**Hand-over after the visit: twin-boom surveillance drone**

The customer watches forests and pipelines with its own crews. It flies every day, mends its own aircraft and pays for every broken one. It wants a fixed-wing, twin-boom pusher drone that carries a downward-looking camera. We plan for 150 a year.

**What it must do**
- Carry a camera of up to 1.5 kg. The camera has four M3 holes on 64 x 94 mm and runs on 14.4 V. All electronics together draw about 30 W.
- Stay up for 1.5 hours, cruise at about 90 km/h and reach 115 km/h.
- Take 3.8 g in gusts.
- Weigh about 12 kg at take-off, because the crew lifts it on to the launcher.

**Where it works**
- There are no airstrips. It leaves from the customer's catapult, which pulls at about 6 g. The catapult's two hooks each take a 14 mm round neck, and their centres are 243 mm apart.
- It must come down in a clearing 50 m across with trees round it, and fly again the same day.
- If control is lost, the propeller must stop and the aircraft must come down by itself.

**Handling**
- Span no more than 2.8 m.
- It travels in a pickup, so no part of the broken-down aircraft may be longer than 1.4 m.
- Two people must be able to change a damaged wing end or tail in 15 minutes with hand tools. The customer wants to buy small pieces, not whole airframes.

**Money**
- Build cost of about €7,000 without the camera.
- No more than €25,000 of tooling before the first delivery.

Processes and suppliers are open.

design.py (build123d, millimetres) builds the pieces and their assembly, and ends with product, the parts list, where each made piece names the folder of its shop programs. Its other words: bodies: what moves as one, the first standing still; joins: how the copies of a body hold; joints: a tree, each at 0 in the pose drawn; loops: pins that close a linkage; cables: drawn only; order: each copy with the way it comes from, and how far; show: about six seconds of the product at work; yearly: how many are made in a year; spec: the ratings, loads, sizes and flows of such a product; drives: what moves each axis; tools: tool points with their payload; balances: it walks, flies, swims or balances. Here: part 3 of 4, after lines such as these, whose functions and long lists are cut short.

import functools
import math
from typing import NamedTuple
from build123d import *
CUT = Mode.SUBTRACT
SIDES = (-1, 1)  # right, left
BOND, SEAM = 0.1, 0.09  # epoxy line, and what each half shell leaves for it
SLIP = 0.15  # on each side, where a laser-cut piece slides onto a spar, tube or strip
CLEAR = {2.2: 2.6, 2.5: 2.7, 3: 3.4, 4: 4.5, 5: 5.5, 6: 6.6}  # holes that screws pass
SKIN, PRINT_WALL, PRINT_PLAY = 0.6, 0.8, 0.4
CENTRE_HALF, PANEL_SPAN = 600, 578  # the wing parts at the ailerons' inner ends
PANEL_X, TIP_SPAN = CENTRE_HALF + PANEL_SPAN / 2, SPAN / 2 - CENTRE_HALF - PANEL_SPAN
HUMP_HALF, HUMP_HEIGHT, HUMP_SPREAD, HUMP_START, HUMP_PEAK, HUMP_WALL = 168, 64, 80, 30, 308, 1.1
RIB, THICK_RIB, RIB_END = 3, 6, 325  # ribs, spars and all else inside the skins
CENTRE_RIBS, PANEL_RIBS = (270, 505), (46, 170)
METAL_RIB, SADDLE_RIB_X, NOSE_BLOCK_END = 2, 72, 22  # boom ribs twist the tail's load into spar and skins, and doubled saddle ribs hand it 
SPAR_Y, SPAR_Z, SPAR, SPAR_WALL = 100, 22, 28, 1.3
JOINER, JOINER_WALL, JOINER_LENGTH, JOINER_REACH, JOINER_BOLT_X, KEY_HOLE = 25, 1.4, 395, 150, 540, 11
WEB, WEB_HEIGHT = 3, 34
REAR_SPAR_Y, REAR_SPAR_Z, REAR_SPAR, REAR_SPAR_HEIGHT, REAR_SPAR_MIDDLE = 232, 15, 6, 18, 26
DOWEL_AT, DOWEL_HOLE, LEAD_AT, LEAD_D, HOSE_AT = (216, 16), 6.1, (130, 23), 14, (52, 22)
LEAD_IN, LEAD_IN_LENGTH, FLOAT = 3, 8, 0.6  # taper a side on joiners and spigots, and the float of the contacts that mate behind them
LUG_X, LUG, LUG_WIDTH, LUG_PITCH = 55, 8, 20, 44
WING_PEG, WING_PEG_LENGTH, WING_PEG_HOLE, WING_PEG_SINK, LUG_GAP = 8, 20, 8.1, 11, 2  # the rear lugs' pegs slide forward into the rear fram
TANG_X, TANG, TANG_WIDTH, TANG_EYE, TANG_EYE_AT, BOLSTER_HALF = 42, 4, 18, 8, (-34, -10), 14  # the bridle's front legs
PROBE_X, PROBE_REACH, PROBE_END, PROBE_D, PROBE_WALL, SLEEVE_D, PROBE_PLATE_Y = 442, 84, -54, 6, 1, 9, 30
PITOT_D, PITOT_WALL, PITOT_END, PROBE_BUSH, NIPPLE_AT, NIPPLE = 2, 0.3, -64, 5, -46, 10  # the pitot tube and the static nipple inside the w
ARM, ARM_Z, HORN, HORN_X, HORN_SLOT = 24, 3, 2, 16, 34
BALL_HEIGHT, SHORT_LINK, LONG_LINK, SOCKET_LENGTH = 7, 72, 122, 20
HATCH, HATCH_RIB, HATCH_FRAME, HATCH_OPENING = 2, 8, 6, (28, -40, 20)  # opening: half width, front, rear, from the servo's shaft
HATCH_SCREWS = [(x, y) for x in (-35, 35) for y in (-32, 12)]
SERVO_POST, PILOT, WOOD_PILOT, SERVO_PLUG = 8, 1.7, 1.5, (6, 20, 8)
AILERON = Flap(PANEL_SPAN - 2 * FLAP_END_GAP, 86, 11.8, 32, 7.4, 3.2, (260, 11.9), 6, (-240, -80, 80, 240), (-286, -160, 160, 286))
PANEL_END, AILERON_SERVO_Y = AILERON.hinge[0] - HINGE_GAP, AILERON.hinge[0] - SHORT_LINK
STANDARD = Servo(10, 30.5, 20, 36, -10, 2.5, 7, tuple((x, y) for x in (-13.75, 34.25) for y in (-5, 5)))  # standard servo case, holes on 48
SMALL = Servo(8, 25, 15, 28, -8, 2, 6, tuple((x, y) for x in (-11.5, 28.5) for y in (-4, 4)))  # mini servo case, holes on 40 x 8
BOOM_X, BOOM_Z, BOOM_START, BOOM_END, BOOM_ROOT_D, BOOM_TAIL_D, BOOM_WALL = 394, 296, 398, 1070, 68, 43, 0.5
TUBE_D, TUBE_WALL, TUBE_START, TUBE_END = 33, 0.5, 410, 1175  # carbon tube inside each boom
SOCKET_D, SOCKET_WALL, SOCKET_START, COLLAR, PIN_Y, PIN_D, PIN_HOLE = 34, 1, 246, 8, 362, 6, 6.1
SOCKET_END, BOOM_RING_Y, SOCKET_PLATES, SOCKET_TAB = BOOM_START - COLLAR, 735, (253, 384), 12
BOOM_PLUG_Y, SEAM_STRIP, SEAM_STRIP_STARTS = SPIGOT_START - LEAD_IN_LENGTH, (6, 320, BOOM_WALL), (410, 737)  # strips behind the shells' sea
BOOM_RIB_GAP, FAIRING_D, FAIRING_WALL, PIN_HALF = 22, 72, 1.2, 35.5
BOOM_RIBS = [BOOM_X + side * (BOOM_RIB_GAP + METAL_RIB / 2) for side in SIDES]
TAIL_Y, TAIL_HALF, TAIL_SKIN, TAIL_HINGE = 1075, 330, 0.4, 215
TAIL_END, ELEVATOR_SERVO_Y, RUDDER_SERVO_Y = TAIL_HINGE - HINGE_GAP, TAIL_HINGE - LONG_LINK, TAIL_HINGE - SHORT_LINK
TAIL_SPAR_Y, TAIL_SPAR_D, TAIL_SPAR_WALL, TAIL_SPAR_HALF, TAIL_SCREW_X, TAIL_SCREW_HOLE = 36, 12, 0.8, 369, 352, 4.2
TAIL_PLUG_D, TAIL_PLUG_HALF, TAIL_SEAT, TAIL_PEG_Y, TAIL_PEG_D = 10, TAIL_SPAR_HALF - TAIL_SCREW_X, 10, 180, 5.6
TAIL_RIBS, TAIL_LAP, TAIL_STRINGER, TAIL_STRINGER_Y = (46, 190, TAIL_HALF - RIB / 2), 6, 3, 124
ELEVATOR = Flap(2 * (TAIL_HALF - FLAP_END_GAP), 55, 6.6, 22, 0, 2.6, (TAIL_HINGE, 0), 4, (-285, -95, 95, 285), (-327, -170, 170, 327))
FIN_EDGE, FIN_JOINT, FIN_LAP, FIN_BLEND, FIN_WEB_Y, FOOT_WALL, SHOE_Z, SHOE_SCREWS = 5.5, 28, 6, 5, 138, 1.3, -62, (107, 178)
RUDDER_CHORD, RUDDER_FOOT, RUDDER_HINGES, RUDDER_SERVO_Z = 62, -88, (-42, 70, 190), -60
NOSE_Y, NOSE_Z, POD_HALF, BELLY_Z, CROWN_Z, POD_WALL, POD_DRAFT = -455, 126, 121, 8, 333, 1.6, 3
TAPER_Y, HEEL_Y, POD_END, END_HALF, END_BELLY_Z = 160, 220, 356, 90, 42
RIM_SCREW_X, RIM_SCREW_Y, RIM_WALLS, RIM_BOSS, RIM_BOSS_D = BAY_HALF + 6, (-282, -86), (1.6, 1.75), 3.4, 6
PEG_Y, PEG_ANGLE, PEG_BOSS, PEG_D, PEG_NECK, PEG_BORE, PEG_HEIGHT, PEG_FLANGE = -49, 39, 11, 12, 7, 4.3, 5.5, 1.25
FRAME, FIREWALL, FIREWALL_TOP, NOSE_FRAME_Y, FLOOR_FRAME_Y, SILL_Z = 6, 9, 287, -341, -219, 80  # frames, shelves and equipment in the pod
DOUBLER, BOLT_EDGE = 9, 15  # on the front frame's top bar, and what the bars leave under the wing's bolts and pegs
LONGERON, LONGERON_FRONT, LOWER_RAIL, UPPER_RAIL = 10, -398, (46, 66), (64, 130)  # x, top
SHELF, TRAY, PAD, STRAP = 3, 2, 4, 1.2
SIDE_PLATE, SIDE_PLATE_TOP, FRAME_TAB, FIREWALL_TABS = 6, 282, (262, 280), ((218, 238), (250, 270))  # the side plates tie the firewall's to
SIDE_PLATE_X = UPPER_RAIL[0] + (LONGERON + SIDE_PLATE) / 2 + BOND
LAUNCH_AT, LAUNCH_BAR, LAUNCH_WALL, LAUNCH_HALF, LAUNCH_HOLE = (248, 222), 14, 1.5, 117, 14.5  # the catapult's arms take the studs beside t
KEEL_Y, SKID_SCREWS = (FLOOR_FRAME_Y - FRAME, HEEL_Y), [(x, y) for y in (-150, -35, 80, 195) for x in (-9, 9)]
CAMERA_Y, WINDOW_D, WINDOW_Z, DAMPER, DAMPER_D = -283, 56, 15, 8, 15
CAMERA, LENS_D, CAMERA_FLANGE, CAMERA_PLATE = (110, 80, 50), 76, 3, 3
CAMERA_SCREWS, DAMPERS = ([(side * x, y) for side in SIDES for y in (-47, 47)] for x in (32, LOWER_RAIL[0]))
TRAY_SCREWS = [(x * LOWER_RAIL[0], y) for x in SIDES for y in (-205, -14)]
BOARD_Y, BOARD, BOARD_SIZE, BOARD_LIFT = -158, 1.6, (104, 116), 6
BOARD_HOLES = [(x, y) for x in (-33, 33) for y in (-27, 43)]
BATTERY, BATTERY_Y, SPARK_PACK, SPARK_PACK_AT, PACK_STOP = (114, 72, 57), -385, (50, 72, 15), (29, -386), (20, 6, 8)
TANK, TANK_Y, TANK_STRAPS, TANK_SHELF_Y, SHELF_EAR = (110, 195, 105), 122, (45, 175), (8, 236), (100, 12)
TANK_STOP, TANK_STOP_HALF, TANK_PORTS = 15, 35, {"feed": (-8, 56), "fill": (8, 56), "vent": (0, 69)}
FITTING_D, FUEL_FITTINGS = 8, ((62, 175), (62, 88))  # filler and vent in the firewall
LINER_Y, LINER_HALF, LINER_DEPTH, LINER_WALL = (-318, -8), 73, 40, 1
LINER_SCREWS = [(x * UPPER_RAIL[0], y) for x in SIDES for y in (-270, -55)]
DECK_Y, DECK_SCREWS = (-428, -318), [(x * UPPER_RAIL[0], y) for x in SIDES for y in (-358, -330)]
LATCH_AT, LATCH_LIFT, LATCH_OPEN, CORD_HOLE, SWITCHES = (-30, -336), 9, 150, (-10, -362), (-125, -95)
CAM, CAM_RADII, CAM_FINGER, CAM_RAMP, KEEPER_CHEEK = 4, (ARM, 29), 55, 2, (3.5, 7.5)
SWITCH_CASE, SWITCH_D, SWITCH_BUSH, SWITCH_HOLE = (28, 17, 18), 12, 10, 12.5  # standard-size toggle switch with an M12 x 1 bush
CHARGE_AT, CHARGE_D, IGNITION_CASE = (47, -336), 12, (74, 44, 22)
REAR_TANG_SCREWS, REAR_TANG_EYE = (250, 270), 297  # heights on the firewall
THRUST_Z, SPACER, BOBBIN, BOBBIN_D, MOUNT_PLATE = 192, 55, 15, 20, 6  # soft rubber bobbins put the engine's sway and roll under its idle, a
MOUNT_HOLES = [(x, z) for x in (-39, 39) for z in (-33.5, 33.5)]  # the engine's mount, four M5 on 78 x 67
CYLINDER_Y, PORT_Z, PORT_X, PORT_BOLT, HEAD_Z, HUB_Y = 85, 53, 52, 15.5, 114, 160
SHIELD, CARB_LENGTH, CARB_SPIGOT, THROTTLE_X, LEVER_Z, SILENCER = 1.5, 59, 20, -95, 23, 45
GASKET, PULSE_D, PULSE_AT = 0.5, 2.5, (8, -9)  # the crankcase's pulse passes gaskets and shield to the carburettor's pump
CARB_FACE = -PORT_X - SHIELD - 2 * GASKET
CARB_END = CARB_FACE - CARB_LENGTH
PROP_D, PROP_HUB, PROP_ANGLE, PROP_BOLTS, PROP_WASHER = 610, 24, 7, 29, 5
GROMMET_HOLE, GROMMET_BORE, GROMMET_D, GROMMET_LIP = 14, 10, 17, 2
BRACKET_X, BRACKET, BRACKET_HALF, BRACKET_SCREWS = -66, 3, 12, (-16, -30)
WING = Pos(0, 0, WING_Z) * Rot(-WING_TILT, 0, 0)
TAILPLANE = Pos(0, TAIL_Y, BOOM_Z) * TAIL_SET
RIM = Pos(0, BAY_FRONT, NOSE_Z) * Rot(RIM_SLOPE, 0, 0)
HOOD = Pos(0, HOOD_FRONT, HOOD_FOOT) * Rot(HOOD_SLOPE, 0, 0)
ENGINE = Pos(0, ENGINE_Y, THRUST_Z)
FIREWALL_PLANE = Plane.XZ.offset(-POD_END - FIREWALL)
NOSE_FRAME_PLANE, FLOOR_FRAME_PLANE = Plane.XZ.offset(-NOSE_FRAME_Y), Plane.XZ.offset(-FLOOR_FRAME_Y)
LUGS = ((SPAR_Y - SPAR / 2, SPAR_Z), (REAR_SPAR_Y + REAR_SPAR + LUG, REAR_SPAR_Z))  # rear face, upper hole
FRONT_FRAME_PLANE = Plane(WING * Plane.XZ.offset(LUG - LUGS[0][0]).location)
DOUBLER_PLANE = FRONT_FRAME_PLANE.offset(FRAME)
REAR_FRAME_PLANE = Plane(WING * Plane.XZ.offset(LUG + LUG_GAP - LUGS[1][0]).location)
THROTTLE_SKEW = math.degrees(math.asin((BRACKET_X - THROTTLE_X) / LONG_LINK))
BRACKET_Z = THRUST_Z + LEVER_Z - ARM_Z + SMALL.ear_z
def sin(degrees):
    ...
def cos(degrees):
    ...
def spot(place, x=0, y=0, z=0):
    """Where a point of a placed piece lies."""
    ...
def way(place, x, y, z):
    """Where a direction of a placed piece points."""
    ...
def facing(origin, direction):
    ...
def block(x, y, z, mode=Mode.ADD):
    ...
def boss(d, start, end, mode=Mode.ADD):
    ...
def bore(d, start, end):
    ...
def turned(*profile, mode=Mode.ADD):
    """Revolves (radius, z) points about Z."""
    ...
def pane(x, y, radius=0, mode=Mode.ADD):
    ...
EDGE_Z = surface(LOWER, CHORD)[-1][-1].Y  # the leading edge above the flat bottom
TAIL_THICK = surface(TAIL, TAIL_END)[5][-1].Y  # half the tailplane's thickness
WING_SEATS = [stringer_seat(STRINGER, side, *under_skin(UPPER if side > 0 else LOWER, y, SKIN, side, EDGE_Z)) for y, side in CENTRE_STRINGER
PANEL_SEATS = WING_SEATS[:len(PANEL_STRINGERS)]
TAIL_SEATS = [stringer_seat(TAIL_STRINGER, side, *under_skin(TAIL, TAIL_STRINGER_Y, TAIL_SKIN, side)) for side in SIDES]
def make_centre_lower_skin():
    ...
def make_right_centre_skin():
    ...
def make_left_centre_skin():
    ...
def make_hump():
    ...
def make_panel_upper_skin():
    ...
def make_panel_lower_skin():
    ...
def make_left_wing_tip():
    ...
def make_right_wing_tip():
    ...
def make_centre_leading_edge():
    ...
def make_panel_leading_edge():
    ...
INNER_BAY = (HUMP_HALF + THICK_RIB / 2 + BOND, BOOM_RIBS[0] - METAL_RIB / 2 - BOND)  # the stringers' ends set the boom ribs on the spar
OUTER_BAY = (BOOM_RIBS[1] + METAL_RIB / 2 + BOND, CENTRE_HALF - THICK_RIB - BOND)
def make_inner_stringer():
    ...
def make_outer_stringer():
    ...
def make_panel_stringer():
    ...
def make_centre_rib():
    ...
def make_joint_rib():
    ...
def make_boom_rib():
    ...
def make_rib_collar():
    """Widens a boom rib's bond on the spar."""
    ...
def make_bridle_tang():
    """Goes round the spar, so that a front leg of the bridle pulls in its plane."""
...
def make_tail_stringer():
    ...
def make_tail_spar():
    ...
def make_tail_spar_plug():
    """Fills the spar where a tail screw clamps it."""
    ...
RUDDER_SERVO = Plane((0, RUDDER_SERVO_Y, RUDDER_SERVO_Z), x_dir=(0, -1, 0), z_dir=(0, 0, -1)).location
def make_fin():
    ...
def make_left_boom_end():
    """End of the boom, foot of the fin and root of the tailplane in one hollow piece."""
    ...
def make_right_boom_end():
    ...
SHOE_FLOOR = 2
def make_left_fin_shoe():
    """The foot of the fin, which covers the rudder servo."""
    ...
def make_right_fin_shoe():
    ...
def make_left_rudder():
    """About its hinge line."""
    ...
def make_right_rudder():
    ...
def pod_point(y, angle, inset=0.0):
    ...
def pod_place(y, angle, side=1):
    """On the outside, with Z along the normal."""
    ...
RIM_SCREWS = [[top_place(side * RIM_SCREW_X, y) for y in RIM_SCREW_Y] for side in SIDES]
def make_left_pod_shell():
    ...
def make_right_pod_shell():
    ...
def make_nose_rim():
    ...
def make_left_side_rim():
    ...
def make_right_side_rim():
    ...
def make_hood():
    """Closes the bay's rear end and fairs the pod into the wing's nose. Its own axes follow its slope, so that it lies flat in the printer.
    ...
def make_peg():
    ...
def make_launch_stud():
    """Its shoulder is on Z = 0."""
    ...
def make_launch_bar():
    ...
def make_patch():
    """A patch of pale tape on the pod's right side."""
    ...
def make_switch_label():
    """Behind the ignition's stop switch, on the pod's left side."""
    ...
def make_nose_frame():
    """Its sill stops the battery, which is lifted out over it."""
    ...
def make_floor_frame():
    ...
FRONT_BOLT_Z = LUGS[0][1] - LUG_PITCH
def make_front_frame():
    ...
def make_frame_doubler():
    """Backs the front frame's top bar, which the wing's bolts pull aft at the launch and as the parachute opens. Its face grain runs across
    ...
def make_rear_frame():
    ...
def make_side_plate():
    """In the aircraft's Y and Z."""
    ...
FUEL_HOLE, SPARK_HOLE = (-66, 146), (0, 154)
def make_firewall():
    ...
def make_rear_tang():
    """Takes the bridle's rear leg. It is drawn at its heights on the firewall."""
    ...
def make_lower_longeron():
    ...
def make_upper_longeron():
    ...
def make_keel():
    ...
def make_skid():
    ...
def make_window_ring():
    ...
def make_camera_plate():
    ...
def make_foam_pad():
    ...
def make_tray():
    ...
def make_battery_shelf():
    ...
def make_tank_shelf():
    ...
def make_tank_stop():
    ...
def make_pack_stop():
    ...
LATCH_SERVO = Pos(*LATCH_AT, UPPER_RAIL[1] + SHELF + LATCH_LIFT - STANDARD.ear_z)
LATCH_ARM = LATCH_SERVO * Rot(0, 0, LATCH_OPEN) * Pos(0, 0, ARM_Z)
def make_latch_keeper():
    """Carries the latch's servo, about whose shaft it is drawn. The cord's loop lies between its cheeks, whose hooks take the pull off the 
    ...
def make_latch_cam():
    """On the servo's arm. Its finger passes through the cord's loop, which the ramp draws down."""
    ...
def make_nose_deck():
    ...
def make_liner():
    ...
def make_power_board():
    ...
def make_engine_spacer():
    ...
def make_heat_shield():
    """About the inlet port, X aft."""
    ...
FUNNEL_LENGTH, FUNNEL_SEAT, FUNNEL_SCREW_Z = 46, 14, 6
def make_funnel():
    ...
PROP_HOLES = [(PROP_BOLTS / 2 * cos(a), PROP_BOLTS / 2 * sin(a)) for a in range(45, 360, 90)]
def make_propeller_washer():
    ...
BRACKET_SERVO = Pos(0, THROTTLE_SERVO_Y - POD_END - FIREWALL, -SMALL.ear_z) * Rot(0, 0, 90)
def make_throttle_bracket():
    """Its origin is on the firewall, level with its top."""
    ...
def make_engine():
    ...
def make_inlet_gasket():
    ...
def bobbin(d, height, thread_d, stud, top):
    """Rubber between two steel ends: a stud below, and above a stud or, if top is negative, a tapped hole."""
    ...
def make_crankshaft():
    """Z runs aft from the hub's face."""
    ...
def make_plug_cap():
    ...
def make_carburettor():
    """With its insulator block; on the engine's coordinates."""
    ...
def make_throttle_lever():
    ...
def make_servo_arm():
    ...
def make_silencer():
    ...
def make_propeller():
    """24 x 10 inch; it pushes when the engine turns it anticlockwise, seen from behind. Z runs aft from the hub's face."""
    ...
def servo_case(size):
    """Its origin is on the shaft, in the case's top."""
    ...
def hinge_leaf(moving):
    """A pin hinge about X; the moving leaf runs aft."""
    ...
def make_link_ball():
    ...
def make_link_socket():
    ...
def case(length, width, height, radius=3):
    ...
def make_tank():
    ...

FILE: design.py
def strap(width, height, under, radius):
    """A closed band round a box on Z = 0 and the shelf under it."""
    with BuildPart() as band:
        with BuildSketch(Plane.XZ) as loop:
            pane((-width / 2 - STRAP, width / 2 + STRAP), (-under - STRAP, height + STRAP))
            fillet(loop.vertices().group_by(Axis.Y)[-1], radius + STRAP)
            with BuildSketch(mode=CUT) as inside:
                pane((-width / 2, width / 2), (-under, height))
                if radius:
                    fillet(inside.vertices().group_by(Axis.Y)[-1], radius)
        extrude(amount=8, both=True)
    return band.part


def make_camera():
    with BuildPart() as camera:
        add([case(*CAMERA, 8), case(80, 106, CAMERA_FLANGE)])
        turned((0, 0), (LENS_D / 2, 0), (LENS_D / 2, -47), (WINDOW_D / 2, -54), (0, -54))
        for at in CAMERA_SCREWS:
            bore(CLEAR[3], (*at, 0), (*at, CAMERA_FLANGE))
    return camera.part


def sleeve(outer, inner, length):
    with BuildPart() as part:
        turned((inner / 2, 0), (outer / 2, 0), (outer / 2, length), (inner / 2, length))
    return part.part


def connector(seat, length, male):
    """A keyed round connector whose mating face is on Z = 0; its body runs to -Z. The contacts float, so the shells never bear on each other."""
    with BuildPart() as part:
        boss(seat, (0, 0, -length), (0, 0, -BOND))
        if male:
            turned((0, -1), (4, -1), (4, 4), (3, 5), (0, 5))
            block((-1, 1), (0, 5), (-1, 4))
        else:
            turned((0, -5.5), (4 + FLOAT, -5.5), (4 + FLOAT, -1), (5 + FLOAT, 0), (0, 0), mode=CUT)
            block((-1 - FLOAT, 1 + FLOAT), (0, 5 + FLOAT), (-5.5, 0), CUT)
    return part.part


def grommet(wall):
    bore_r, groove, rim = GROMMET_BORE / 2, GROMMET_HOLE / 2, GROMMET_D / 2
    with BuildPart() as ring:
        turned((bore_r, -GROMMET_LIP), (groove, -GROMMET_LIP), (rim, -0.5), (rim, 0), (groove, 0), (groove, wall), (rim, wall), (rim, wall + 0.5), (groove, wall + GROMMET_LIP), (bore_r, wall + GROMMET_LIP))
    return ring.part


def make_standoff():
    with BuildPart() as standoff:
        with BuildSketch():
            RegularPolygon(2.75, 6, major_radius=False)
        extrude(amount=BOARD_LIFT)
        boss(3, (0, 0, 0), (0, 0, -7))
        bore(3, (0, 0, 0.8), (0, 0, BOARD_LIFT))
    return standoff.part


FITTING_SHANK, FITTING_LENGTH = 15, 24


def make_fuel_fitting():
    """Its origin is on the firewall's outside; the barb takes hose of 3 mm bore."""
    with BuildPart() as fitting:
        turned((1.25, 8), (4, 8), (4, 3), (7, 3), (7, 0), (FITTING_D / 2, 0), (FITTING_D / 2, -FITTING_SHANK), (2, -FITTING_SHANK), (2, -FITTING_LENGTH), (1.25, -FITTING_LENGTH))
    return fitting.part


def make_charge_socket():
    with BuildPart() as socket:
        turned((0, -2), (4.5, -2), (4.5, 5), (6, 5), (6, 2), (7.5, 2), (7.5, 0), (CHARGE_D / 2, 0), (CHARGE_D / 2, -10), (4, -10), (4, -14), (0, -14))
    return socket.part


def make_radio():
    with BuildPart() as radio:
        add(case(40, 26, 12))
        boss(6, (-14, 0, 12), (-14, 0, 48))  # antenna
    return radio.part


def make_airspeed_sensor():
    with BuildPart() as sensor:
        add(case(28, 18, 10, 2))
        for y in (-4, 4):  # total and static pressure
            boss(PITOT_D, (0, y, 5), (20, y, 5))
    return sensor.part


def make_switch():
    """Its origin is on the panel's outside."""
    length, width, depth = SWITCH_CASE
    with BuildPart() as switch:
        block((-length / 2, length / 2), (-width / 2, width / 2), (-POD_WALL - depth, -POD_WALL - BOND))
        boss(SWITCH_D, (0, 0, -2), (0, 0, SWITCH_BUSH))
        boss(6, (0, 0, SWITCH_BUSH - 1), (3, 0, SWITCH_BUSH + 17))
    return switch.part


CANOPY = ((-305, 17, 50, 22), (-285, 25, 42, 62), (-262, 8, 56, 86), (-235, 7, 61, 128), (-200, 10, 66, 164), (-160, 9, 70, 184), (-120, 5, 73, 194), (-80, -3, 70, 198), (-45, -8, 66, 194), (-20, -14, 52, 168))  # y, middle, half width, height


def make_parachute():
    wires = []
    for row, (y, middle, half, height) in enumerate(CANOPY):
        points = []
        for k in range(41):
            angle = 180 * k / 40
            reach = (abs(cos(angle)) ** 4 + sin(angle) ** 4) ** -0.25 * (1 - 0.07 * sin(angle) ** 0.5 * (1 + sin(11 * angle + 55 * row)) if 0 < k < 40 else 1)
            foot = min(1, 0.62 + 0.9 * reach * sin(angle))
            points.append(Vector((middle * min(1, 3 * sin(angle)) + half * reach * cos(angle)) * foot, y, height * reach * sin(angle) if 0 < k < 40 else 0))
        wires.append(Wire([Edge.make_spline(points, parameters=list(range(41))), Edge.make_line(points[-1], points[0])]))
    with BuildPart() as canopy:
        add(Solid.make_loft(wires))
    return canopy.part


# Standard fasteners

def screw(d, length, head_d, head, tip=0.0, crown=0.6):
    with BuildPart() as part:
        point = (d * 0.1, -length, d / 2, tip - length) if tip else (d * 0.38, -length, d / 2, d * 0.12 - length)
        turned((0, -length), point[:2], point[2:], (d / 2, 0), (head_d / 2, 0), (head_d / 2, head * crown), (head_d * (0.2 + crown / 3), head), (0, head))
        with BuildSketch(Plane.XY.offset(head)):
            RegularPolygon(d * 0.36, 6)
        extrude(amount=-head / 2, mode=CUT)
    return part.part


def cap_screw(d, length):
    return screw(d, length, {3: 5.5, 4: 7, 5: 8.5, 6: 10}[d], d, crown=0.85)


def button_screw(length):
    return screw(4, length, 7.6, 2.2, crown=0.2)


def make_wood_screw():
    with BuildPart() as part:
        turned((0, -20), (0.1, -20), (1.5, -16.4), (1.5, -1.5), (3, 0), (0, 0))
    return part.part


def nut(d, flats, height, collar=0.0):
    with BuildPart() as part:
        with BuildSketch():
            RegularPolygon(flats / 2, 6, major_radius=False)
        extrude(amount=height)
        if collar:
            boss(flats * 0.93, (0, 0, 0), (0, 0, collar))
        Hole(d / 2)
    return part.part


PIN_GROOVE = 2 * PIN_HALF + 0.15


def make_boom_pin():
    r = PIN_D / 2
    with BuildPart() as pin:
        turned((0, 2), (5, 2), (5, 0), (r, 0), (r, -PIN_GROOVE), (2.5, -PIN_GROOVE), (2.5, -PIN_GROOVE - 0.75), (r, -PIN_GROOVE - 0.75), (r, -PIN_GROOVE - 3), (r - 0.6, -PIN_GROOVE - 3.6), (0, -PIN_GROOVE - 3.6))
    return pin.part


def make_clip():
    with BuildPart() as clip:
        add(sleeve(11, 5, 0.7))
        block((0, 6), (-2.1, 2.1), (0, 0.7), CUT)
    return clip.part


def pin(d, z0, z1, edge=None):
    with BuildPart() as part:
        boss(d, (0, 0, z0), (0, 0, z1))
        chamfer(part.edges().filter_by(GeomType.CIRCLE), edge or d / 10)
    return part.part


# Where the pieces sit. Of each pair the right one comes first.

def across(x, thickness):
    """For a flat piece that stands across the span, centred on x."""
    return Plane.YZ.offset(x - thickness / 2).location


def upright(origin, direction):
    return Plane(origin, x_dir=Vector(0, 0, 1).cross(Vector(direction)), z_dir=direction).location


def both(values):
    return sorted(side * v for v in values for side in SIDES)


FORWARD, AFT, UNDER = Rot(90, 0, 0), Rot(-90, 0, 0), Rot(180, 0, 0)
PANELS = [WING * Pos(side * PANEL_X, 0, 0) for side in SIDES]
BOOMS = [Pos(side * BOOM_X, 0, BOOM_Z) for side in SIDES]
FINS = [boom * Pos(0, TAIL_Y, 0) for boom in BOOMS]
RUDDERS = [fin * Pos(0, TAIL_HINGE, 0) for fin in FINS]
AILERON_LINES = [panel * Pos(0, *AILERON.hinge) for panel in PANELS]
AILERONS = [line * Rot(-AILERON.droop, 0, 0) for line in AILERON_LINES]
ELEVATOR_LINE = TAILPLANE * Pos(0, *ELEVATOR.hinge)
TAIL_HINGES = [ELEVATOR_LINE * Pos(x, 0, 0) for x in ELEVATOR.hinges] + [rudder * Pos(0, 0, z) * Rot(0, -90, 0) for rudder in RUDDERS for z in RUDDER_HINGES]
HATCHES = [panel * Pos(0, AILERON_SERVO_Y, 0) for panel in PANELS] + [TAILPLANE * Pos(0, ELEVATOR_SERVO_Y, -TAIL_THICK)]
THROTTLE_BRACKET = Pos(BRACKET_X, POD_END + FIREWALL, BRACKET_Z)
STANDARD_SERVOS = [hatch * HATCH_SERVO for hatch in HATCHES]
SMALL_SERVOS = [fin * RUDDER_SERVO for fin in FINS] + [THROTTLE_BRACKET * BRACKET_SERVO]
THROTTLE = ENGINE * Pos(THROTTLE_X, CYLINDER_Y, LEVER_Z) * Rot(0, 0, 180 + THROTTLE_SKEW)
PROPELLER = ENGINE * Pos(0, HUB_Y, 0) * Rot(0, -PROP_ANGLE, 0) * AFT
FUNNEL = ENGINE * Plane((CARB_END - 7, CYLINDER_Y, PORT_Z), x_dir=(0, 1, 0), z_dir=(-1, 0, 0)).location
SPACERS = [Pos(x, POD_END + FIREWALL, THRUST_Z + z) * AFT for x, z in MOUNT_HOLES]
PINS = [boom * upright((side * PIN_HALF, PIN_Y, 0), (side, 0, 0)) for side, boom in zip(SIDES, BOOMS)]
JOINERS = [WING * Pos(side * JOINER_BOLT_X, SPAR_Y, SPAR_Z) * Rot(0, 0, 90 - 90 * side) for side in SIDES]
WING_LUGS = [WING * Pos(side * LUG_X, *at) * FORWARD for at in LUGS for side in SIDES]
FRONT_BOLTS = [DOUBLER_PLANE.location * Pos(side * LUG_X, FRONT_BOLT_Z, DOUBLER) for side in SIDES]
WING_PEGS = [lug * Pos(0, -LUG_PITCH, 0) for lug in WING_LUGS[2:]]
LUG_SEATS = [lug * Pos(0, 0, -SPAR) * UNDER for lug in WING_LUGS[:2]] + [lug * Pos(0, 0, LUG + REAR_SPAR) for lug in WING_LUGS[2:]]
PROBE = WING * Pos(PROBE_X, 0, EDGE_Z) * FORWARD
STATIC_NIPPLE = PROBE * Pos(0, PROBE_D / 2 - PROBE_WALL, NIPPLE_AT) * AFT
PEGS = [pod_place(PEG_Y, PEG_ANGLE, side) for side in SIDES]
CORD_PEGS, LAUNCH_STUDS = [peg * Pos(0, 0, PEG_BOSS) for peg in PEGS], [facing((side * LAUNCH_HALF, *LAUNCH_AT), (side, 0, 0)) for side in SIDES]
BRIDLE_TANGS = [WING * across(side * TANG_X, TANG) * Pos(SPAR_Y, SPAR_Z) for side in SIDES]
REAR_TANG = Pos(0, POD_END + FIREWALL + TANG, 0) * FORWARD
TANG_SEATS = [Pos(0, POD_END, z) * FORWARD for z in REAR_TANG_SCREWS]
PEG_WALL = (pod_point(PEG_Y, PEG_ANGLE) - pod_point(PEG_Y, PEG_ANGLE, POD_WALL)).dot(way(PEGS[1], 0, 0, 1)) + BOND
PEG_SEATS = [peg * Pos(0, 0, -PEG_WALL) * UNDER for peg in PEGS]
BRACKET_SEATS = [THROTTLE_BRACKET * Pos(0, -FIREWALL, z) * FORWARD for z in BRACKET_SCREWS]

TAIL_BOLTS = [TAILPLANE * Pos(side * TAIL_SCREW_X, TAIL_SPAR_Y, 0) for side in SIDES]
TRAY_Z, SHELF_Z, CAMERA_Z = LOWER_RAIL[1] + TRAY, UPPER_RAIL[1] + SHELF, LOWER_RAIL[1] + DAMPER
POWER_BOARD = Pos(0, BOARD_Y, TRAY_Z + BOARD_LIFT)
BATTERY_AT = Pos(0, BATTERY_Y, LOWER_RAIL[1] + SHELF)
RECEIVER, RADIO, AUTOPILOT, IGNITION = Pos(22, -80, TRAY_Z), Pos(-22, -80, TRAY_Z), Pos(0, -33, TRAY_Z), Pos(0, POD_END + FIREWALL, THRUST_Z) * AFT
SATELLITE, AIRSPEED, CHARGE_SOCKET = Pos(-26, -400, SHELF_Z), WING * Pos(0, SPAR_Y - SPAR / 2, SPAR_Z) * FORWARD, Pos(*CHARGE_AT, SHELF_Z)
SPARK_BATTERY, CAMERA_DAMPERS = Pos(*SPARK_PACK_AT, SHELF_Z), [Pos(x, CAMERA_Y + y, LOWER_RAIL[1]) for x, y in DAMPERS]
SERVO_CONNECTORS = [hatch * Pos(23.5, -26, 0) for hatch in HATCHES] + [fin * Pos(0, SHOE_SCREWS[1] - 3.5 - BOND - SERVO_PLUG[0] / 2, SHOE_Z) * Rot(0, 0, 90) * FORWARD * Pos(0, 0, -SERVO_PLUG[2] / 2) for fin in FINS]
BAYS = [[WING * Pos(side * sum(bay) / 2, 0, 0) * Plane.YZ.location * seat for side in SIDES for seat in WING_SEATS] for bay in (INNER_BAY, OUTER_BAY)]
PANEL_BAYS, TAIL_BAYS = [panel * Plane.YZ.location * seat for panel in PANELS for seat in PANEL_SEATS], [TAILPLANE * Plane.YZ.location * seat for seat in TAIL_SEATS]
SEAM_SLOPE, SEAM_SAG = math.degrees(math.atan(boom_radius(0) - boom_radius(1))), 0.27  # the flat strips meet the round shell at their edges
SEAM_STRIPS = [boom * Rot(0, turn, 0) * Pos(0, y, boom_radius(y) - BOOM_WALL - SEAM_SAG - SEAM_STRIP[2]) * Rot(-SEAM_SLOPE, 0, 0) for boom in BOOMS for turn in (0, 180) for y in SEAM_STRIP_STARTS]
FILLER, VENT = (Pos(x, POD_END + FIREWALL, z) * AFT for x, z in FUEL_FITTINGS)
PADS = [RECEIVER, RADIO, *(unit * Pos(side * 18.5, 0, 0) for unit in (AUTOPILOT, IGNITION) for side in SIDES), SATELLITE, AIRSPEED]
ON_PAD = Pos(0, 0, PAD)


class Linkage(NamedTuple):
    """A servo, and the pushrod that moves a lever as long as the servo's arm."""
    name: str
    servo: Location
    swing: float
    pivot: Vector
    limit: float
    case: str
    arm: str
    rod: str
    lever: str
    side: int = 1  # of the arm, on which the ball links lie

    def arm_place(self):
        return self.servo * Rot(0, 0, self.swing) * Pos(0, 0, ARM_Z)

    def axis(self):
        return way(self.servo, 0, 0, self.side)

    def ends(self):
        """At the two eyes, with X along the rod."""
        near, run = spot(self.arm_place(), ARM, 0, HORN / 2), self.pivot - spot(self.servo)
        run -= self.axis() * run.dot(self.axis())
        return [Plane(near, x_dir=run, z_dir=self.axis()).location, Plane(near + run, x_dir=-run, z_dir=self.axis()).location]


LINKAGES = [
    Linkage("right aileron", STANDARD_SERVOS[0], 90, spot(AILERON_LINES[0]), 25, "Standard servo-1", "Standard servo arm-1", "Short pushrod-1", "Aileron horn-1"),
    Linkage("left aileron", STANDARD_SERVOS[1], 90, spot(AILERON_LINES[1]), 25, "Standard servo-2", "Standard servo arm-2", "Short pushrod-2", "Aileron horn-2"),
    Linkage("right rudder", SMALL_SERVOS[0], -90, spot(RUDDERS[0]), 25, "Small servo-1", "Small servo arm-1", "Short pushrod-3", "Right rudder-1"),
    Linkage("left rudder", SMALL_SERVOS[1], 90, spot(RUDDERS[1]), 25, "Small servo-2", "Small servo arm-2", "Short pushrod-4", "Left rudder-1"),
    Linkage("elevator", STANDARD_SERVOS[2], 90, spot(ELEVATOR_LINE), 20, "Standard servo-3", "Standard servo arm-3", "Long pushrod-1", "Elevator horn-1"),
    Linkage("throttle", SMALL_SERVOS[2], 90 + THROTTLE_SKEW, spot(THROTTLE), 37.5, "Small servo-3", "Small servo arm-3", "Long pushrod-2", "Throttle lever-1", -1),
]
LINK_ENDS = [end for linkage in LINKAGES for end in linkage.ends()]
BALL_Z, ROD_START = (HORN + BALL_HEIGHT) / 2, 11
RODS = [linkage.ends()[0] * Pos(ROD_START, 0, BALL_Z) * Rot(0, -90, 0) for linkage in LINKAGES]


def many(piece, places):
    return [place * piece for place in places]


if __name__ == "__main__":
    tapping_screw = screw(2.2, 9.5, 4.2, 1.8, 1.76)
    washer_4, washer_5, lock_nut_3, lock_nut_4 = sleeve(12, 4.3, 1), sleeve(15, 5.3, 1.2), nut(3, 5.5, 2.4, 4), nut(4, 7, 3.2, 5)
    assembly = Compound(children=[
        Location() * make_right_pod_shell(),  # Right pod shell-1
        Location() * make_left_pod_shell(),  # Left pod shell-1
        RIM * make_nose_rim(),  # Nose rim-1
        RIM * make_right_side_rim(),  # Right side rim-1
        RIM * make_left_side_rim(),  # Left side rim-1
        *many(screw(2.5, 8, 5, 2.1), [seat * Pos(0, 0, RIM_BOSS) for seats in RIM_SCREWS for seat in seats]),  # Rim screw
        *many(nut(2.5, 5, 2, 2.75), [seat * Pos(0, 0, -wall) * UNDER for seats in RIM_SCREWS for seat, wall in zip(seats, RIM_WALLS)]),  # Rim nut
        HOOD * make_hood(),  # Hood-1
        Location() * make_patch(),  # Tape patch-1
        Location() * make_switch_label(),  # Switch label-1
        NOSE_FRAME_PLANE.location * make_nose_frame(),  # Nose frame-1
        FLOOR_FRAME_PLANE.location * make_floor_frame(),  # Floor frame-1
        FRONT_FRAME_PLANE.location * make_front_frame(),  # Front frame-1
        DOUBLER_PLANE.location * make_frame_doubler(),  # Frame doubler-1
        REAR_FRAME_PLANE.location * make_rear_frame(),  # Rear frame-1
        FIREWALL_PLANE.location * make_firewall(),  # Firewall-1
        *many(make_side_plate(), [across(side * SIDE_PLATE_X, SIDE_PLATE) for side in SIDES]),  # Side plate
        *many(grommet(FIREWALL), [FIREWALL_PLANE.location * Pos(*at) for at in (FUEL_HOLE, SPARK_HOLE)]),  # Firewall grommet
        *many(make_lower_longeron(), [Pos(side * LOWER_RAIL[0], 0, LOWER_RAIL[1]) for side in SIDES]),  # Lower longeron
        *many(make_upper_longeron(), [Pos(side * UPPER_RAIL[0], 0, UPPER_RAIL[1]) for side in SIDES]),  # Upper longeron
        Location() * make_keel(),  # Keel-1
        Location() * make_skid(),  # Skid-1
        *many(make_wood_screw(), [Pos(x, y, 0.5) * UNDER for x, y in SKID_SCREWS]),  # Skid screw
        *many(make_peg(), CORD_PEGS),  # Cord peg
        LAUNCH_STUDS[0] * UNDER * make_launch_bar(),  # Launch bar-1
        *many(make_launch_stud(), LAUNCH_STUDS),  # Launch stud
        *many(button_screw(25), [at * Pos(0, 0, PEG_HEIGHT) for at in CORD_PEGS]),  # Peg screw
        *many(sleeve(9, 4.3, 0.8), PEG_SEATS),  # Peg washer
        *many(lock_nut_4, [seat * Pos(0, 0, 0.8) for seat in PEG_SEATS]),  # Peg nut
        Pos(0, CAMERA_Y, 0) * make_window_ring(),  # Window ring-1
        Pos(0, CAMERA_Y, WINDOW_Z) * pin(WINDOW_D + 6, 0, 2, 0.3),  # Window-1
        *many(bobbin(DAMPER_D, DAMPER, 4, 18, 10), CAMERA_DAMPERS),  # Camera damper
        *many(sleeve(9, 4.3, 0.8), [at * Pos(0, 0, -LONGERON) * UNDER for at in CAMERA_DAMPERS]),  # Damper washer
        *many(lock_nut_4, [at * Pos(0, 0, -LONGERON - 0.8) * UNDER for at in CAMERA_DAMPERS] + [at * Pos(0, 0, DAMPER + CAMERA_PLATE) for at in CAMERA_DAMPERS]),  # Damper nut
        Pos(0, CAMERA_Y, CAMERA_Z) * make_camera_plate(),  # Camera plate-1
        Pos(0, CAMERA_Y, CAMERA_Z + CAMERA_PLATE) * make_camera(),  # Camera-1
        *many(cap_screw(3, 6), [Pos(x, CAMERA_Y + y, CAMERA_Z + CAMERA_PLATE + CAMERA_FLANGE) for x, y in CAMERA_SCREWS]),  # Camera screw
        Pos(0, BATTERY_Y, LOWER_RAIL[1]) * make_battery_shelf(),  # Battery shelf-1
        BATTERY_AT * case(*BATTERY),  # Battery-1
        *many(strap(*BATTERY[1:], SHELF, 0), [BATTERY_AT * Pos(side * 28, 0, 0) * Rot(0, 0, 90) for side in SIDES]),  # Battery strap
        Pos(0, 0, LOWER_RAIL[1]) * make_tray(),  # Tray-1
        *many(tapping_screw, [Pos(x, y, TRAY_Z) for x, y in TRAY_SCREWS]),  # Tray screw
        SPARK_BATTERY * case(*SPARK_PACK),  # Ignition battery-1
        SPARK_BATTERY * strap(SPARK_PACK[0], SPARK_PACK[2], SHELF, 0),  # Ignition battery strap-1
        *many(make_pack_stop(), [SPARK_BATTERY * Pos(0, side * ((SPARK_PACK[1] + PACK_STOP[1]) / 2 + SLIP), 0) for side in SIDES]),  # Pack stop
        POWER_BOARD * make_power_board(),  # Power board-1
        *many(make_standoff(), [POWER_BOARD * Pos(x, y, -BOARD_LIFT) for x, y in BOARD_HOLES]),  # Board standoff
        *many(cap_screw(3, 6), [POWER_BOARD * Pos(x, y, BOARD) for x, y in BOARD_HOLES]),  # Board screw
        *many(lock_nut_3, [POWER_BOARD * Pos(x, y, -BOARD_LIFT - TRAY) * UNDER for x, y in BOARD_HOLES]),  # Board nut
        *many(make_foam_pad(), PADS),  # Foam pad
        RECEIVER * ON_PAD * case(40, 26, 14),  # Receiver-1
        RADIO * ON_PAD * make_radio(),  # Telemetry radio-1
        AUTOPILOT * ON_PAD * case(82, 50, 16, 8),  # Autopilot-1
        IGNITION * ON_PAD * case(*IGNITION_CASE),  # Ignition module-1
        IGNITION * ON_PAD * strap(IGNITION_CASE[0], IGNITION_CASE[2], PAD + FIREWALL, 0),  # Ignition module strap-1
        SATELLITE * ON_PAD * pin(44, 0, 14, 2),  # Satellite receiver-1
        AIRSPEED * ON_PAD * make_airspeed_sensor(),  # Airspeed sensor-1
        *many(make_switch(), [pod_place(y, 0) for y in SWITCHES]),  # Switch
        *many(nut(SWITCH_D, 18, 6), [pod_place(y, 0) for y in SWITCHES]),  # Switch nut
        Pos(0, 0, UPPER_RAIL[1]) * make_tank_shelf(),  # Tank shelf-1
        Pos(0, TANK_Y, SHELF_Z) * make_tank(),  # Tank-1
        *many(make_tank_stop(), [Pos(0, TANK_Y + side * (TANK[1] + TANK_STOP + 1) / 2, SHELF_Z) for side in SIDES]),  # Tank stop
        FILLER * make_fuel_fitting(),  # Fuel filler-1
        VENT * make_fuel_fitting(),  # Fuel vent-1
        *many(nut(FITTING_D, 13, 4), [at * Pos(0, 0, -FIREWALL) * UNDER for at in (FILLER, VENT)]),  # Fuel fitting nut
        *many(strap(TANK[0], TANK[2], SHELF, 12), [Pos(0, y, SHELF_Z) for y in TANK_STRAPS]),  # Tank strap
        Pos(0, 0, UPPER_RAIL[1]) * make_nose_deck(),  # Nose deck-1
        CHARGE_SOCKET * make_charge_socket(),  # Charge socket-1
        CHARGE_SOCKET * Pos(0, 0, -SHELF) * UNDER * nut(CHARGE_D, 18, 6),  # Charge socket nut-1
        *many(tapping_screw, [Pos(x, y, SHELF_Z) for x, y in DECK_SCREWS]),  # Deck screw
        LATCH_SERVO * servo_case(STANDARD),  # Latch servo-1
        LATCH_ARM * make_servo_arm(),  # Latch arm-1
        LATCH_SERVO * make_latch_keeper(),  # Latch keeper-1
        LATCH_ARM * Pos(0, 0, HORN) * make_latch_cam(),  # Latch cam-1
        LATCH_ARM * Pos(ARM, 0, HORN + CAM) * cap_screw(3, 12),  # Cam screw-1
        LATCH_ARM * Pos(ARM, 0, 0) * UNDER * lock_nut_3,  # Cam nut-1
        *many(screw(2.5, 20, 5, 2.1), [LATCH_SERVO * Pos(*at, STANDARD.ear_z - LATCH_LIFT - SHELF) * UNDER for at in STANDARD.holes]),  # Latch screw
        *many(nut(2.5, 5, 2, 2.75), [LATCH_SERVO * Pos(*at, STANDARD.ear_z + STANDARD.ear) for at in STANDARD.holes]),  # Latch nut
        Pos(0, 0, UPPER_RAIL[1]) * make_liner(),  # Bay liner-1
        *many(tapping_screw, [Pos(x, y, UPPER_RAIL[1] + LINER_WALL) for x, y in LINER_SCREWS]),  # Liner screw
        Pos(0, 0, UPPER_RAIL[1] + LINER_WALL) * make_parachute(),  # Parachute-1
        *many(make_bridle_tang(), BRIDLE_TANGS),  # Bridle tang
        REAR_TANG * make_rear_tang(),  # Rear tang-1
        *many(cap_screw(4, 20), [seat * Pos(0, 0, -FIREWALL - TANG) * UNDER for seat in TANG_SEATS]),  # Tang screw
        *many(washer_4, TANG_SEATS),  # Tang washer
        *many(lock_nut_4, [seat * Pos(0, 0, 1) for seat in TANG_SEATS]),  # Tang nut
        *many(sleeve(18, 6.4, 1.6), FRONT_BOLTS),  # Wing washer
        *many(cap_screw(6, 25), [bolt * Pos(0, 0, 1.6) for bolt in FRONT_BOLTS]),  # Front wing bolt
        WING * make_centre_lower_skin(),  # Centre lower skin-1
        WING * make_right_centre_skin(),  # Right centre skin-1
        WING * make_left_centre_skin(),  # Left centre skin-1
        WING * make_hump(),  # Hump-1
        WING * make_centre_leading_edge(),  # Centre leading edge-1
        *many(make_inner_stringer(), BAYS[0]),  # Inner stringer
        *many(make_outer_stringer(), BAYS[1]),  # Outer stringer
        WING * Pos(0, SPAR_Y, SPAR_Z) * make_centre_spar(),  # Centre spar-1
        *many(make_spar_block(), [WING * Pos(side * LUG_X, SPAR_Y, SPAR_Z) * FORWARD for side in SIDES]),  # Spar block
        WING * Pos(0, REAR_SPAR_Y + REAR_SPAR, REAR_SPAR_Z) * FORWARD * make_rear_spar(),  # Rear spar-1
        *many(make_centre_rib(), [WING * across(x, RIB) for x in both(CENTRE_RIBS)]),  # Centre rib
        *many(make_joint_rib(), [WING * across(x, THICK_RIB) for x in both((HUMP_HALF, CENTRE_HALF - THICK_RIB / 2))]),  # Joint rib
        *many(make_boom_rib(), [WING * across(x, METAL_RIB) for x in both(BOOM_RIBS)]),  # Boom rib
        *many(make_rib_collar(), [WING * across(x, THICK_RIB) * Pos(SPAR_Y, SPAR_Z) for x in both(BOOM_X + side * (BOOM_RIB_GAP - BOND - THICK_RIB / 2) for side in SIDES)]),  # Rib collar
        *many(make_saddle_rib(), [WING * across(x, THICK_RIB) for x in both(SADDLE_RIB_X + side * THICK_RIB / 2 for side in SIDES)]),  # Saddle rib
        *many(grommet(METAL_RIB), [WING * across(x, METAL_RIB) * Pos(*LEAD_AT) for x in both(BOOM_RIBS)]),  # Rib grommet
        WING * make_nose_block(),  # Nose block-1
        *many(make_wing_lug(), WING_LUGS[:2]),  # Wing lug
        *many(make_peg_lug(), WING_LUGS[2:]),  # Peg lug
        *many(pin(WING_PEG, 0, WING_PEG_LENGTH), WING_PEGS),  # Wing peg
        *many(washer_5, LUG_SEATS),  # Lug washer
        *many(cap_screw(5, 40), [seat * Pos(0, 0, 1.2) for seat in LUG_SEATS[:2]]),  # Front lug screw
        *many(cap_screw(5, 16), [seat * Pos(0, 0, 1.2) for seat in LUG_SEATS[2:]]),  # Rear lug screw
        PROBE * Pos(0, 0, -PROBE_PLATE_Y - THICK_RIB) * make_probe_plate(),  # Probe plate-1
        PROBE * make_probe_sleeve(),  # Probe sleeve-1
        PROBE * make_probe(),  # Probe-1
        PROBE * Pos(0, 0, PITOT_END) * make_pitot_tube(),  # Pitot tube-1
        *many(make_probe_bush(), [PROBE * Pos(0, 0, z) for z in (PROBE_END, PROBE_REACH - PROBE_BUSH)]),  # Probe bush
        STATIC_NIPPLE * make_static_nipple(),  # Static nipple-1
        *many(make_boom_socket(), BOOMS),  # Boom socket
        *many(make_socket_plate(), [boom * Pos(0, y, 0) * FORWARD for boom in BOOMS for y in SOCKET_PLATES]),  # Socket plate
        *many(connector(SOCKET_D - 2 * (SOCKET_WALL + BOND), BOOM_PLUG_Y - SOCKET_START, False), [boom * upright((0, BOOM_PLUG_Y, 0), (0, 1, 0)) for boom in BOOMS]),  # Boom receptacle
        *many(connector(LEAD_D, 12, False), [WING * upright((side * CENTRE_HALF, *LEAD_AT), (side, 0, 0)) for side in SIDES]),  # Panel receptacle
        *many(make_upper_fairing(), [Pos(side * BOOM_X, 0, 0) for side in SIDES]),  # Upper fairing
        *many(make_lower_fairing(), [Pos(side * BOOM_X, 0, 0) for side in SIDES]),  # Lower fairing
        *many(make_panel_upper_skin(), PANELS),  # Panel upper skin
        *many(make_panel_lower_skin(), PANELS),  # Panel lower skin
        *many(make_panel_leading_edge(), PANELS),  # Panel leading edge
        *many(make_panel_stringer(), PANEL_BAYS),  # Panel stringer
        *many(make_panel_rib(), [panel * across(x, RIB) for panel in PANELS for x in both(PANEL_RIBS)]),  # Panel rib
        *many(make_panel_end_rib(), [panel * across(side * (PANEL_SPAN - THICK_RIB) / 2, THICK_RIB) for panel in PANELS for side in SIDES]),  # Panel end rib
        *many(make_spar_web(), [panel * Pos(0, SPAR_Y + y, SPAR_Z) * FORWARD for panel in PANELS for y in (-JOINER / 2, JOINER / 2 + WEB)]),  # Spar web
        *many(make_panel_hinge_spar(), AILERON_LINES),  # Panel hinge spar
        *many(make_panel_hinge_block(), [at * Pos(x, 0, 0) for at in AILERON_LINES for x in AILERON.hinges]),  # Panel hinge block
        *many(make_joiner(), JOINERS),  # Joiner
        *many(make_joiner_nut(), JOINERS),  # Joiner nut
        *many(make_joiner_nose(), [joiner * Pos(JOINER_START, 0, 0) * Rot(0, -90, 0) for joiner in JOINERS]),  # Joiner nose
        *many(cap_screw(5, 16), [joiner * Pos(0, 0, -SPAR / 2) * UNDER for joiner in JOINERS]),  # Joiner bolt
        *many(pin(6, 0, 30), [WING * upright((side * CENTRE_HALF - 15, *DOWEL_AT), (1, 0, 0)) for side in SIDES]),  # Dowel
        *many(connector(LEAD_D, 12, True), [WING * upright((side * CENTRE_HALF, *LEAD_AT), (-side, 0, 0)) for side in SIDES]),  # Panel plug
        PANELS[0] * Pos(-PANEL_SPAN / 2, 0, 0) * make_right_wing_tip(),  # Right wing tip-1
        PANELS[1] * Pos(PANEL_SPAN / 2, 0, 0) * make_left_wing_tip(),  # Left wing tip-1
        *many(make_aileron_spar(), AILERONS),  # Aileron spar
        *many(make_aileron_upper_skin(), [at * flap_skin_place(AILERON, 1) for at in AILERONS]),  # Aileron upper skin
        *many(make_aileron_lower_skin(), [at * flap_skin_place(AILERON, -1) for at in AILERONS]),  # Aileron lower skin
        *many(make_aileron_rib(), [at * across(x, RIB) for at in AILERONS for x in AILERON.ribs]),  # Aileron rib
        *many(make_aileron_hinge_block(), [at * Pos(x, 0, 0) for at in AILERONS for x in AILERON.hinges]),  # Aileron hinge block
        *many(make_aileron_horn(), [at * across(HORN_X, HORN) for at in AILERONS]),  # Aileron horn
        *many(make_boom_spigot(), BOOMS),  # Boom spigot
        *many(sleeve(TUBE_D, TUBE_D - 2 * TUBE_WALL, TUBE_END - TUBE_START), [boom * Pos(0, TUBE_START, 0) * AFT for boom in BOOMS]),  # Boom tube
        *many(make_boom_shell(), [boom * Rot(0, side * 90, 0) for boom in BOOMS for side in SIDES]),  # Boom shell
        *many(make_boom_collar(), [boom * Pos(0, SOCKET_END, 0) * AFT for boom in BOOMS]),  # Boom collar
        *many(make_boom_ring(), [boom * Pos(0, BOOM_RING_Y, 0) * FORWARD for boom in BOOMS]),  # Boom ring
        *many(make_seam_strip(), SEAM_STRIPS),  # Seam strip
        *many(make_spigot_nose(), [boom * Pos(0, BOOM_PLUG_Y, 0) * AFT for boom in BOOMS]),  # Spigot nose
        *many(connector(LEAD_D, 14, True), [boom * upright((0, BOOM_PLUG_Y, 0), (0, -1, 0)) for boom in BOOMS]),  # Boom plug
        *many(make_boom_pin(), PINS),  # Boom pin
        *many(make_clip(), [at * Pos(0, 0, -PIN_GROOVE - 0.72) * Rot(0, 0, -90) for at in PINS]),  # Pin clip
        FINS[0] * make_right_boom_end(),  # Right boom end-1
        FINS[1] * make_left_boom_end(),  # Left boom end-1
        *many(make_fin(), FINS),  # Fin
        FINS[0] * make_right_fin_shoe(),  # Right fin shoe-1
        FINS[1] * make_left_fin_shoe(),  # Left fin shoe-1
        *many(tapping_screw, [fin * Pos(0, y, SHOE_Z - SHOE_FLOOR) * UNDER for fin in FINS for y in SHOE_SCREWS]),  # Shoe screw
        RUDDERS[0] * make_right_rudder(),  # Right rudder-1
        RUDDERS[1] * make_left_rudder(),  # Left rudder-1
        TAILPLANE * make_tail_upper_skin(),  # Tail upper skin-1
        TAILPLANE * make_tail_lower_skin(),  # Tail lower skin-1
        TAILPLANE * make_tail_leading_edge(),  # Tail leading edge-1
        *many(make_tail_stringer(), TAIL_BAYS),  # Tail stringer
        TAILPLANE * Pos(0, TAIL_SPAR_Y, 0) * make_tail_spar(),  # Tail spar-1
        *many(make_tail_spar_plug(), TAIL_BOLTS),  # Tail spar plug
        ELEVATOR_LINE * make_tail_hinge_spar(),  # Tail hinge spar-1
        *many(make_tail_hinge_block(), TAIL_HINGES[:4]),  # Tail hinge block
        *many(make_tail_rib(), [TAILPLANE * across(x, RIB) for x in both(TAIL_RIBS)]),  # Tail rib
        *many(button_screw(30), [at * Pos(0, 0, TAIL_SEAT) for at in TAIL_BOLTS]),  # Tail screw
        *many(lock_nut_4, [at * Pos(0, 0, -TAIL_THICK - 0.2) * UNDER for at in TAIL_BOLTS]),  # Tail nut
        ELEVATOR_LINE * make_elevator_spar(),  # Elevator spar-1
        ELEVATOR_LINE * flap_skin_place(ELEVATOR, 1) * make_elevator_upper_skin(),  # Elevator upper skin-1
        ELEVATOR_LINE * flap_skin_place(ELEVATOR, -1) * make_elevator_lower_skin(),  # Elevator lower skin-1
        *many(make_elevator_rib(), [ELEVATOR_LINE * across(x, RIB) for x in ELEVATOR.ribs]),  # Elevator rib
        *many(make_elevator_hinge_block(), TAIL_HINGES[:4]),  # Elevator hinge block
        ELEVATOR_LINE * across(HORN_X, HORN) * make_elevator_horn(),  # Elevator horn-1
        *many(hinge_leaf(False), [at * Pos(x, 0, 0) for at in AILERON_LINES for x in AILERON.hinges] + TAIL_HINGES),  # Fixed hinge leaf
        *many(hinge_leaf(True), [at * Pos(x, 0, 0) for at in AILERONS for x in AILERON.hinges] + TAIL_HINGES),  # Moving hinge leaf
        *many(make_servo_hatch(), HATCHES),  # Servo hatch
        *many(make_hatch_frame(), [at * Pos(0, 0, skin) for at, skin in zip(HATCHES, (SKIN, SKIN, TAIL_SKIN))]),  # Hatch frame
        *many(tapping_screw, [at * Pos(x, y, -HATCH) * UNDER for at in HATCHES for x, y in HATCH_SCREWS]),  # Hatch screw
        *many(case(*SERVO_PLUG, 1), SERVO_CONNECTORS),  # Servo connector
        *many(servo_case(STANDARD), STANDARD_SERVOS),  # Standard servo
        *many(make_servo_arm(), [k.arm_place() for k in LINKAGES if k.case.startswith("Standard")]),  # Standard servo arm
        *many(tapping_screw, [at * Pos(x, y, STANDARD.ear_z + STANDARD.ear) for at in STANDARD_SERVOS for x, y in STANDARD.holes]),  # Servo screw
        *many(servo_case(SMALL), SMALL_SERVOS),  # Small servo
        *many(make_servo_arm(), [k.arm_place() for k in LINKAGES if k.case.startswith("Small")]),  # Small servo arm

        *many(tapping_screw, [at * Pos(x, y, SMALL.ear_z + SMALL.ear) for at in SMALL_SERVOS[:2] for x, y in SMALL.holes]),  # Rudder servo screw
        *many(screw(2.5, 6, 5, 2.1), [SMALL_SERVOS[2] * Pos(x, y, SMALL.ear_z + SMALL.ear) for x, y in SMALL.holes]),  # Throttle servo screw
        *many(make_link_ball(), [end * Pos(0, 0, BALL_Z) for end in LINK_ENDS]),  # Link ball
        *many(make_link_socket(), [end * Pos(0, 0, BALL_Z) for end in LINK_ENDS]),  # Link socket
        *many(cap_screw(3, 14), [end * Pos(0, 0, HORN / 2 + BALL_HEIGHT) for end in LINK_ENDS]),  # Link screw
        *many(lock_nut_3, [end * Pos(0, 0, -HORN / 2) * UNDER for end in LINK_ENDS]),  # Link nut
        *many(nut(3, 5.5, 2.4), [end * Pos(SOCKET_LENGTH, 0, BALL_Z) * Rot(0, 90, 0) for end in LINK_ENDS]),  # Rod nut
        *many(pin(3, 2 * ROD_START - SHORT_LINK, 0), RODS[:4]),  # Short pushrod
        *many(pin(3, 2 * ROD_START - LONG_LINK, 0), RODS[4:]),  # Long pushrod
        THROTTLE_BRACKET * make_throttle_bracket(),  # Throttle bracket-1
        *many(cap_screw(4, 20), [seat * Pos(0, 0, -FIREWALL - BRACKET) * UNDER for seat in BRACKET_SEATS]),  # Bracket screw
        *many(washer_4, BRACKET_SEATS),  # Bracket washer
        *many(lock_nut_4, [seat * Pos(0, 0, 1) for seat in BRACKET_SEATS]),  # Bracket nut
        *many(make_engine_spacer(), SPACERS),  # Engine spacer
        *many(washer_5, [at * Pos(0, 0, -FIREWALL) * UNDER for at in SPACERS]),  # Firewall washer
        *many(cap_screw(5, 20), [at * Pos(0, 0, -FIREWALL - 1.2) * UNDER for at in SPACERS]),  # Firewall screw
        *many(bobbin(BOBBIN_D, BOBBIN, 5, 12, -7), [at * Pos(0, 0, SPACER) for at in SPACERS]),  # Engine bobbin
        *many(cap_screw(5, 12), [at * Pos(0, 0, SPACER + BOBBIN + MOUNT_PLATE) for at in SPACERS]),  # Engine screw
        ENGINE * make_engine(),  # Engine-1
        PROPELLER * make_crankshaft(),  # Crankshaft-1
        ENGINE * Pos(0, CYLINDER_Y, HEAD_Z) * make_plug_cap(),  # Plug cap-1
        ENGINE * Pos(0, CYLINDER_Y, PORT_Z) * across(-PORT_X - GASKET - SHIELD / 2, SHIELD) * make_heat_shield(),  # Heat shield-1
        *many(make_inlet_gasket(), [ENGINE * Pos(0, CYLINDER_Y, PORT_Z) * across(x, GASKET) for x in (-PORT_X - GASKET / 2, CARB_FACE + GASKET / 2)]),  # Inlet gasket
        ENGINE * make_carburettor(),  # Carburettor-1
        THROTTLE * make_throttle_lever(),  # Throttle lever-1
        *many(cap_screw(5, 70), [ENGINE * facing((CARB_END, CYLINDER_Y + side * PORT_BOLT, PORT_Z), (-1, 0, 0)) for side in SIDES]),  # Carburettor screw
        FUNNEL * make_funnel(),  # Funnel-1
        FUNNEL * facing((CARB_SPIGOT / 2 + 4, 0, FUNNEL_SCREW_Z), (1, 0, 0)) * pin(3, -4, 0),  # Funnel screw-1
        ENGINE * make_silencer(),  # Silencer-1
        *many(cap_screw(5, 55), [ENGINE * facing((PORT_X + SILENCER, CYLINDER_Y + side * PORT_BOLT, PORT_Z), (1, 0, 0)) for side in SIDES]),  # Silencer screw
        PROPELLER * make_propeller(),  # Propeller-1
        PROPELLER * Pos(0, 0, PROP_HUB) * make_propeller_washer(),  # Propeller washer-1
        *many(cap_screw(5, 40), [PROPELLER * Pos(x, y, PROP_HUB + PROP_WASHER) for x, y in PROP_HOLES]),  # Propeller bolt
    ])


# The product

BLUE, BLACK, ALLOY = "#243250 paint", "#202226 paint", "aluminium"  # the paint is petrol-proof two-part polyurethane
HOSE = "#4fb8a0 rubber"  # petrol-proof, 3 x 5, and wire-tied on each barb; the ties are left undrawn
ABS, PLY, PA12, SPRUCE, LAMINATE = "ABS", "plywood", "PA12", "spruce", "phenolic laminate"
AL6061, AL5052, STAINLESS, BRASS = "aluminium 6061-T6", "aluminium 5052-H32", "stainless steel 304", "brass C260"


def made(material, finish, *names, **more):
    return {name: {"folder": name.lower().replace(" ", "_"), "material": material, "finish": finish, **more} for name in names}


def standard(size, *names):
    return {name: {"bought": size} for name in names}


def unit(name, finish, material, grams, **more):
    return {"bought": name, "finish": finish, "material": material, "grams": grams, **more}


def thread(d, pitch, start, end, male=False):
    return {"male": male, "d": d, "pitch": pitch, "from": start, "to": end}


def n(name, *numbers):
    return [f"{name}-{k}" for k in numbers or (1,)]


def run(name, count, batch=0):
    """The names of the batch-th lot of count copies."""
    return n(name, *range(batch * count + 1, (batch + 1) * count + 1))


def glued(firsts, seconds, how="glue"):
    return [[a, b, how] for a in firsts for b in seconds]


def paired(firsts, seconds, how="glue"):
    return [[a, b, how] for a, b in zip(firsts, seconds)]


def put(names, direction=None, travel=30):
    return {"put": names, "from": direction, "travel": travel} if direction is not None else {"put": names}


def each(names, direction, travel):
    return [put([name], direction, travel) for name in names]


def group(name, steps, direction, travel):
    return [{"group": name, "steps": steps}, put(["@" + name], direction, travel)]


X, Y, Z = Vector(1, 0, 0), Vector(0, 1, 0), Vector(0, 0, 1)
CHORDWISE, WING_UP, TAIL_AFT, TAIL_UP = (way(place, *axis) for place in (WING, TAILPLANE) for axis in (Y, Z))
POD_SHELLS = ["Right pod shell-1", "Left pod shell-1"]
SIDE_RIMS = ["Right side rim-1", "Left side rim-1"]
FRAMES = ["Nose frame-1", "Floor frame-1", "Front frame-1", "Rear frame-1"]
LONGERONS = run("Lower longeron", 2) + run("Upper longeron", 2)
CENTRE_SKINS, BOOM_ENDS, TIP_NAMES = ["Right centre skin-1", "Left centre skin-1"], ["Right boom end-1", "Left boom end-1"], ["Right wing tip-1", "Left wing tip-1"]
RIBS_OUTWARD = [["Saddle rib-2", "Saddle rib-1", "Joint rib-2", "Centre rib-2", "Boom rib-2", "Boom rib-1", "Centre rib-1", "Joint rib-1"], ["Saddle rib-3", "Saddle rib-4", "Joint rib-3", "Centre rib-3", "Boom rib-3", "Boom rib-4", "Centre rib-4", "Joint rib-4"]]
ROOT_RIBS, TIP_RIBS, TAIL_SKINS = n("Panel end rib", 2, 3), n("Panel end rib", 1, 4), ["Tail lower skin-1", "Tail upper skin-1"]
HINGE_NUMBERS = {"right aileron": range(1, 5), "left aileron": range(5, 9), "elevator": range(9, 13), "right rudder": range(13, 16), "left rudder": range(16, 19)}


def hinges(name):
    return n("Fixed hinge leaf", *HINGE_NUMBERS[name]), n("Moving hinge leaf", *HINGE_NUMBERS[name])


def flap_copies(kind, k):
    """Spar, core, upper skin and lower skin of an aileron or the elevator."""
    return n(f"{kind} spar", k + 1), run(f"{kind} hinge block", 4, k) + run(f"{kind} rib", 4, k) + n(f"{kind} horn", k + 1), n(f"{kind} upper skin", k + 1), n(f"{kind} lower skin", k + 1)


FLAPS = {"right aileron": flap_copies("Aileron", 0), "left aileron": flap_copies("Aileron", 1), "elevator": flap_copies("Elevator", 0)}


def link_end(number):
    return [f"Link {part}-{number}" for part in ("ball", "screw", "nut")]


def linkage_bodies(k, linkage):
    name = linkage.name
    moved = sum(FLAPS[name], []) if name in FLAPS else [linkage.lever]
    return {name: moved + (hinges(name)[1] if name in HINGE_NUMBERS else []) + link_end(2 * k + 2), name + " arm": [linkage.arm] + link_end(2 * k + 1), name + " rod": [linkage.rod] + run("Link socket", 2, k) + run("Rod nut", 2, k)}
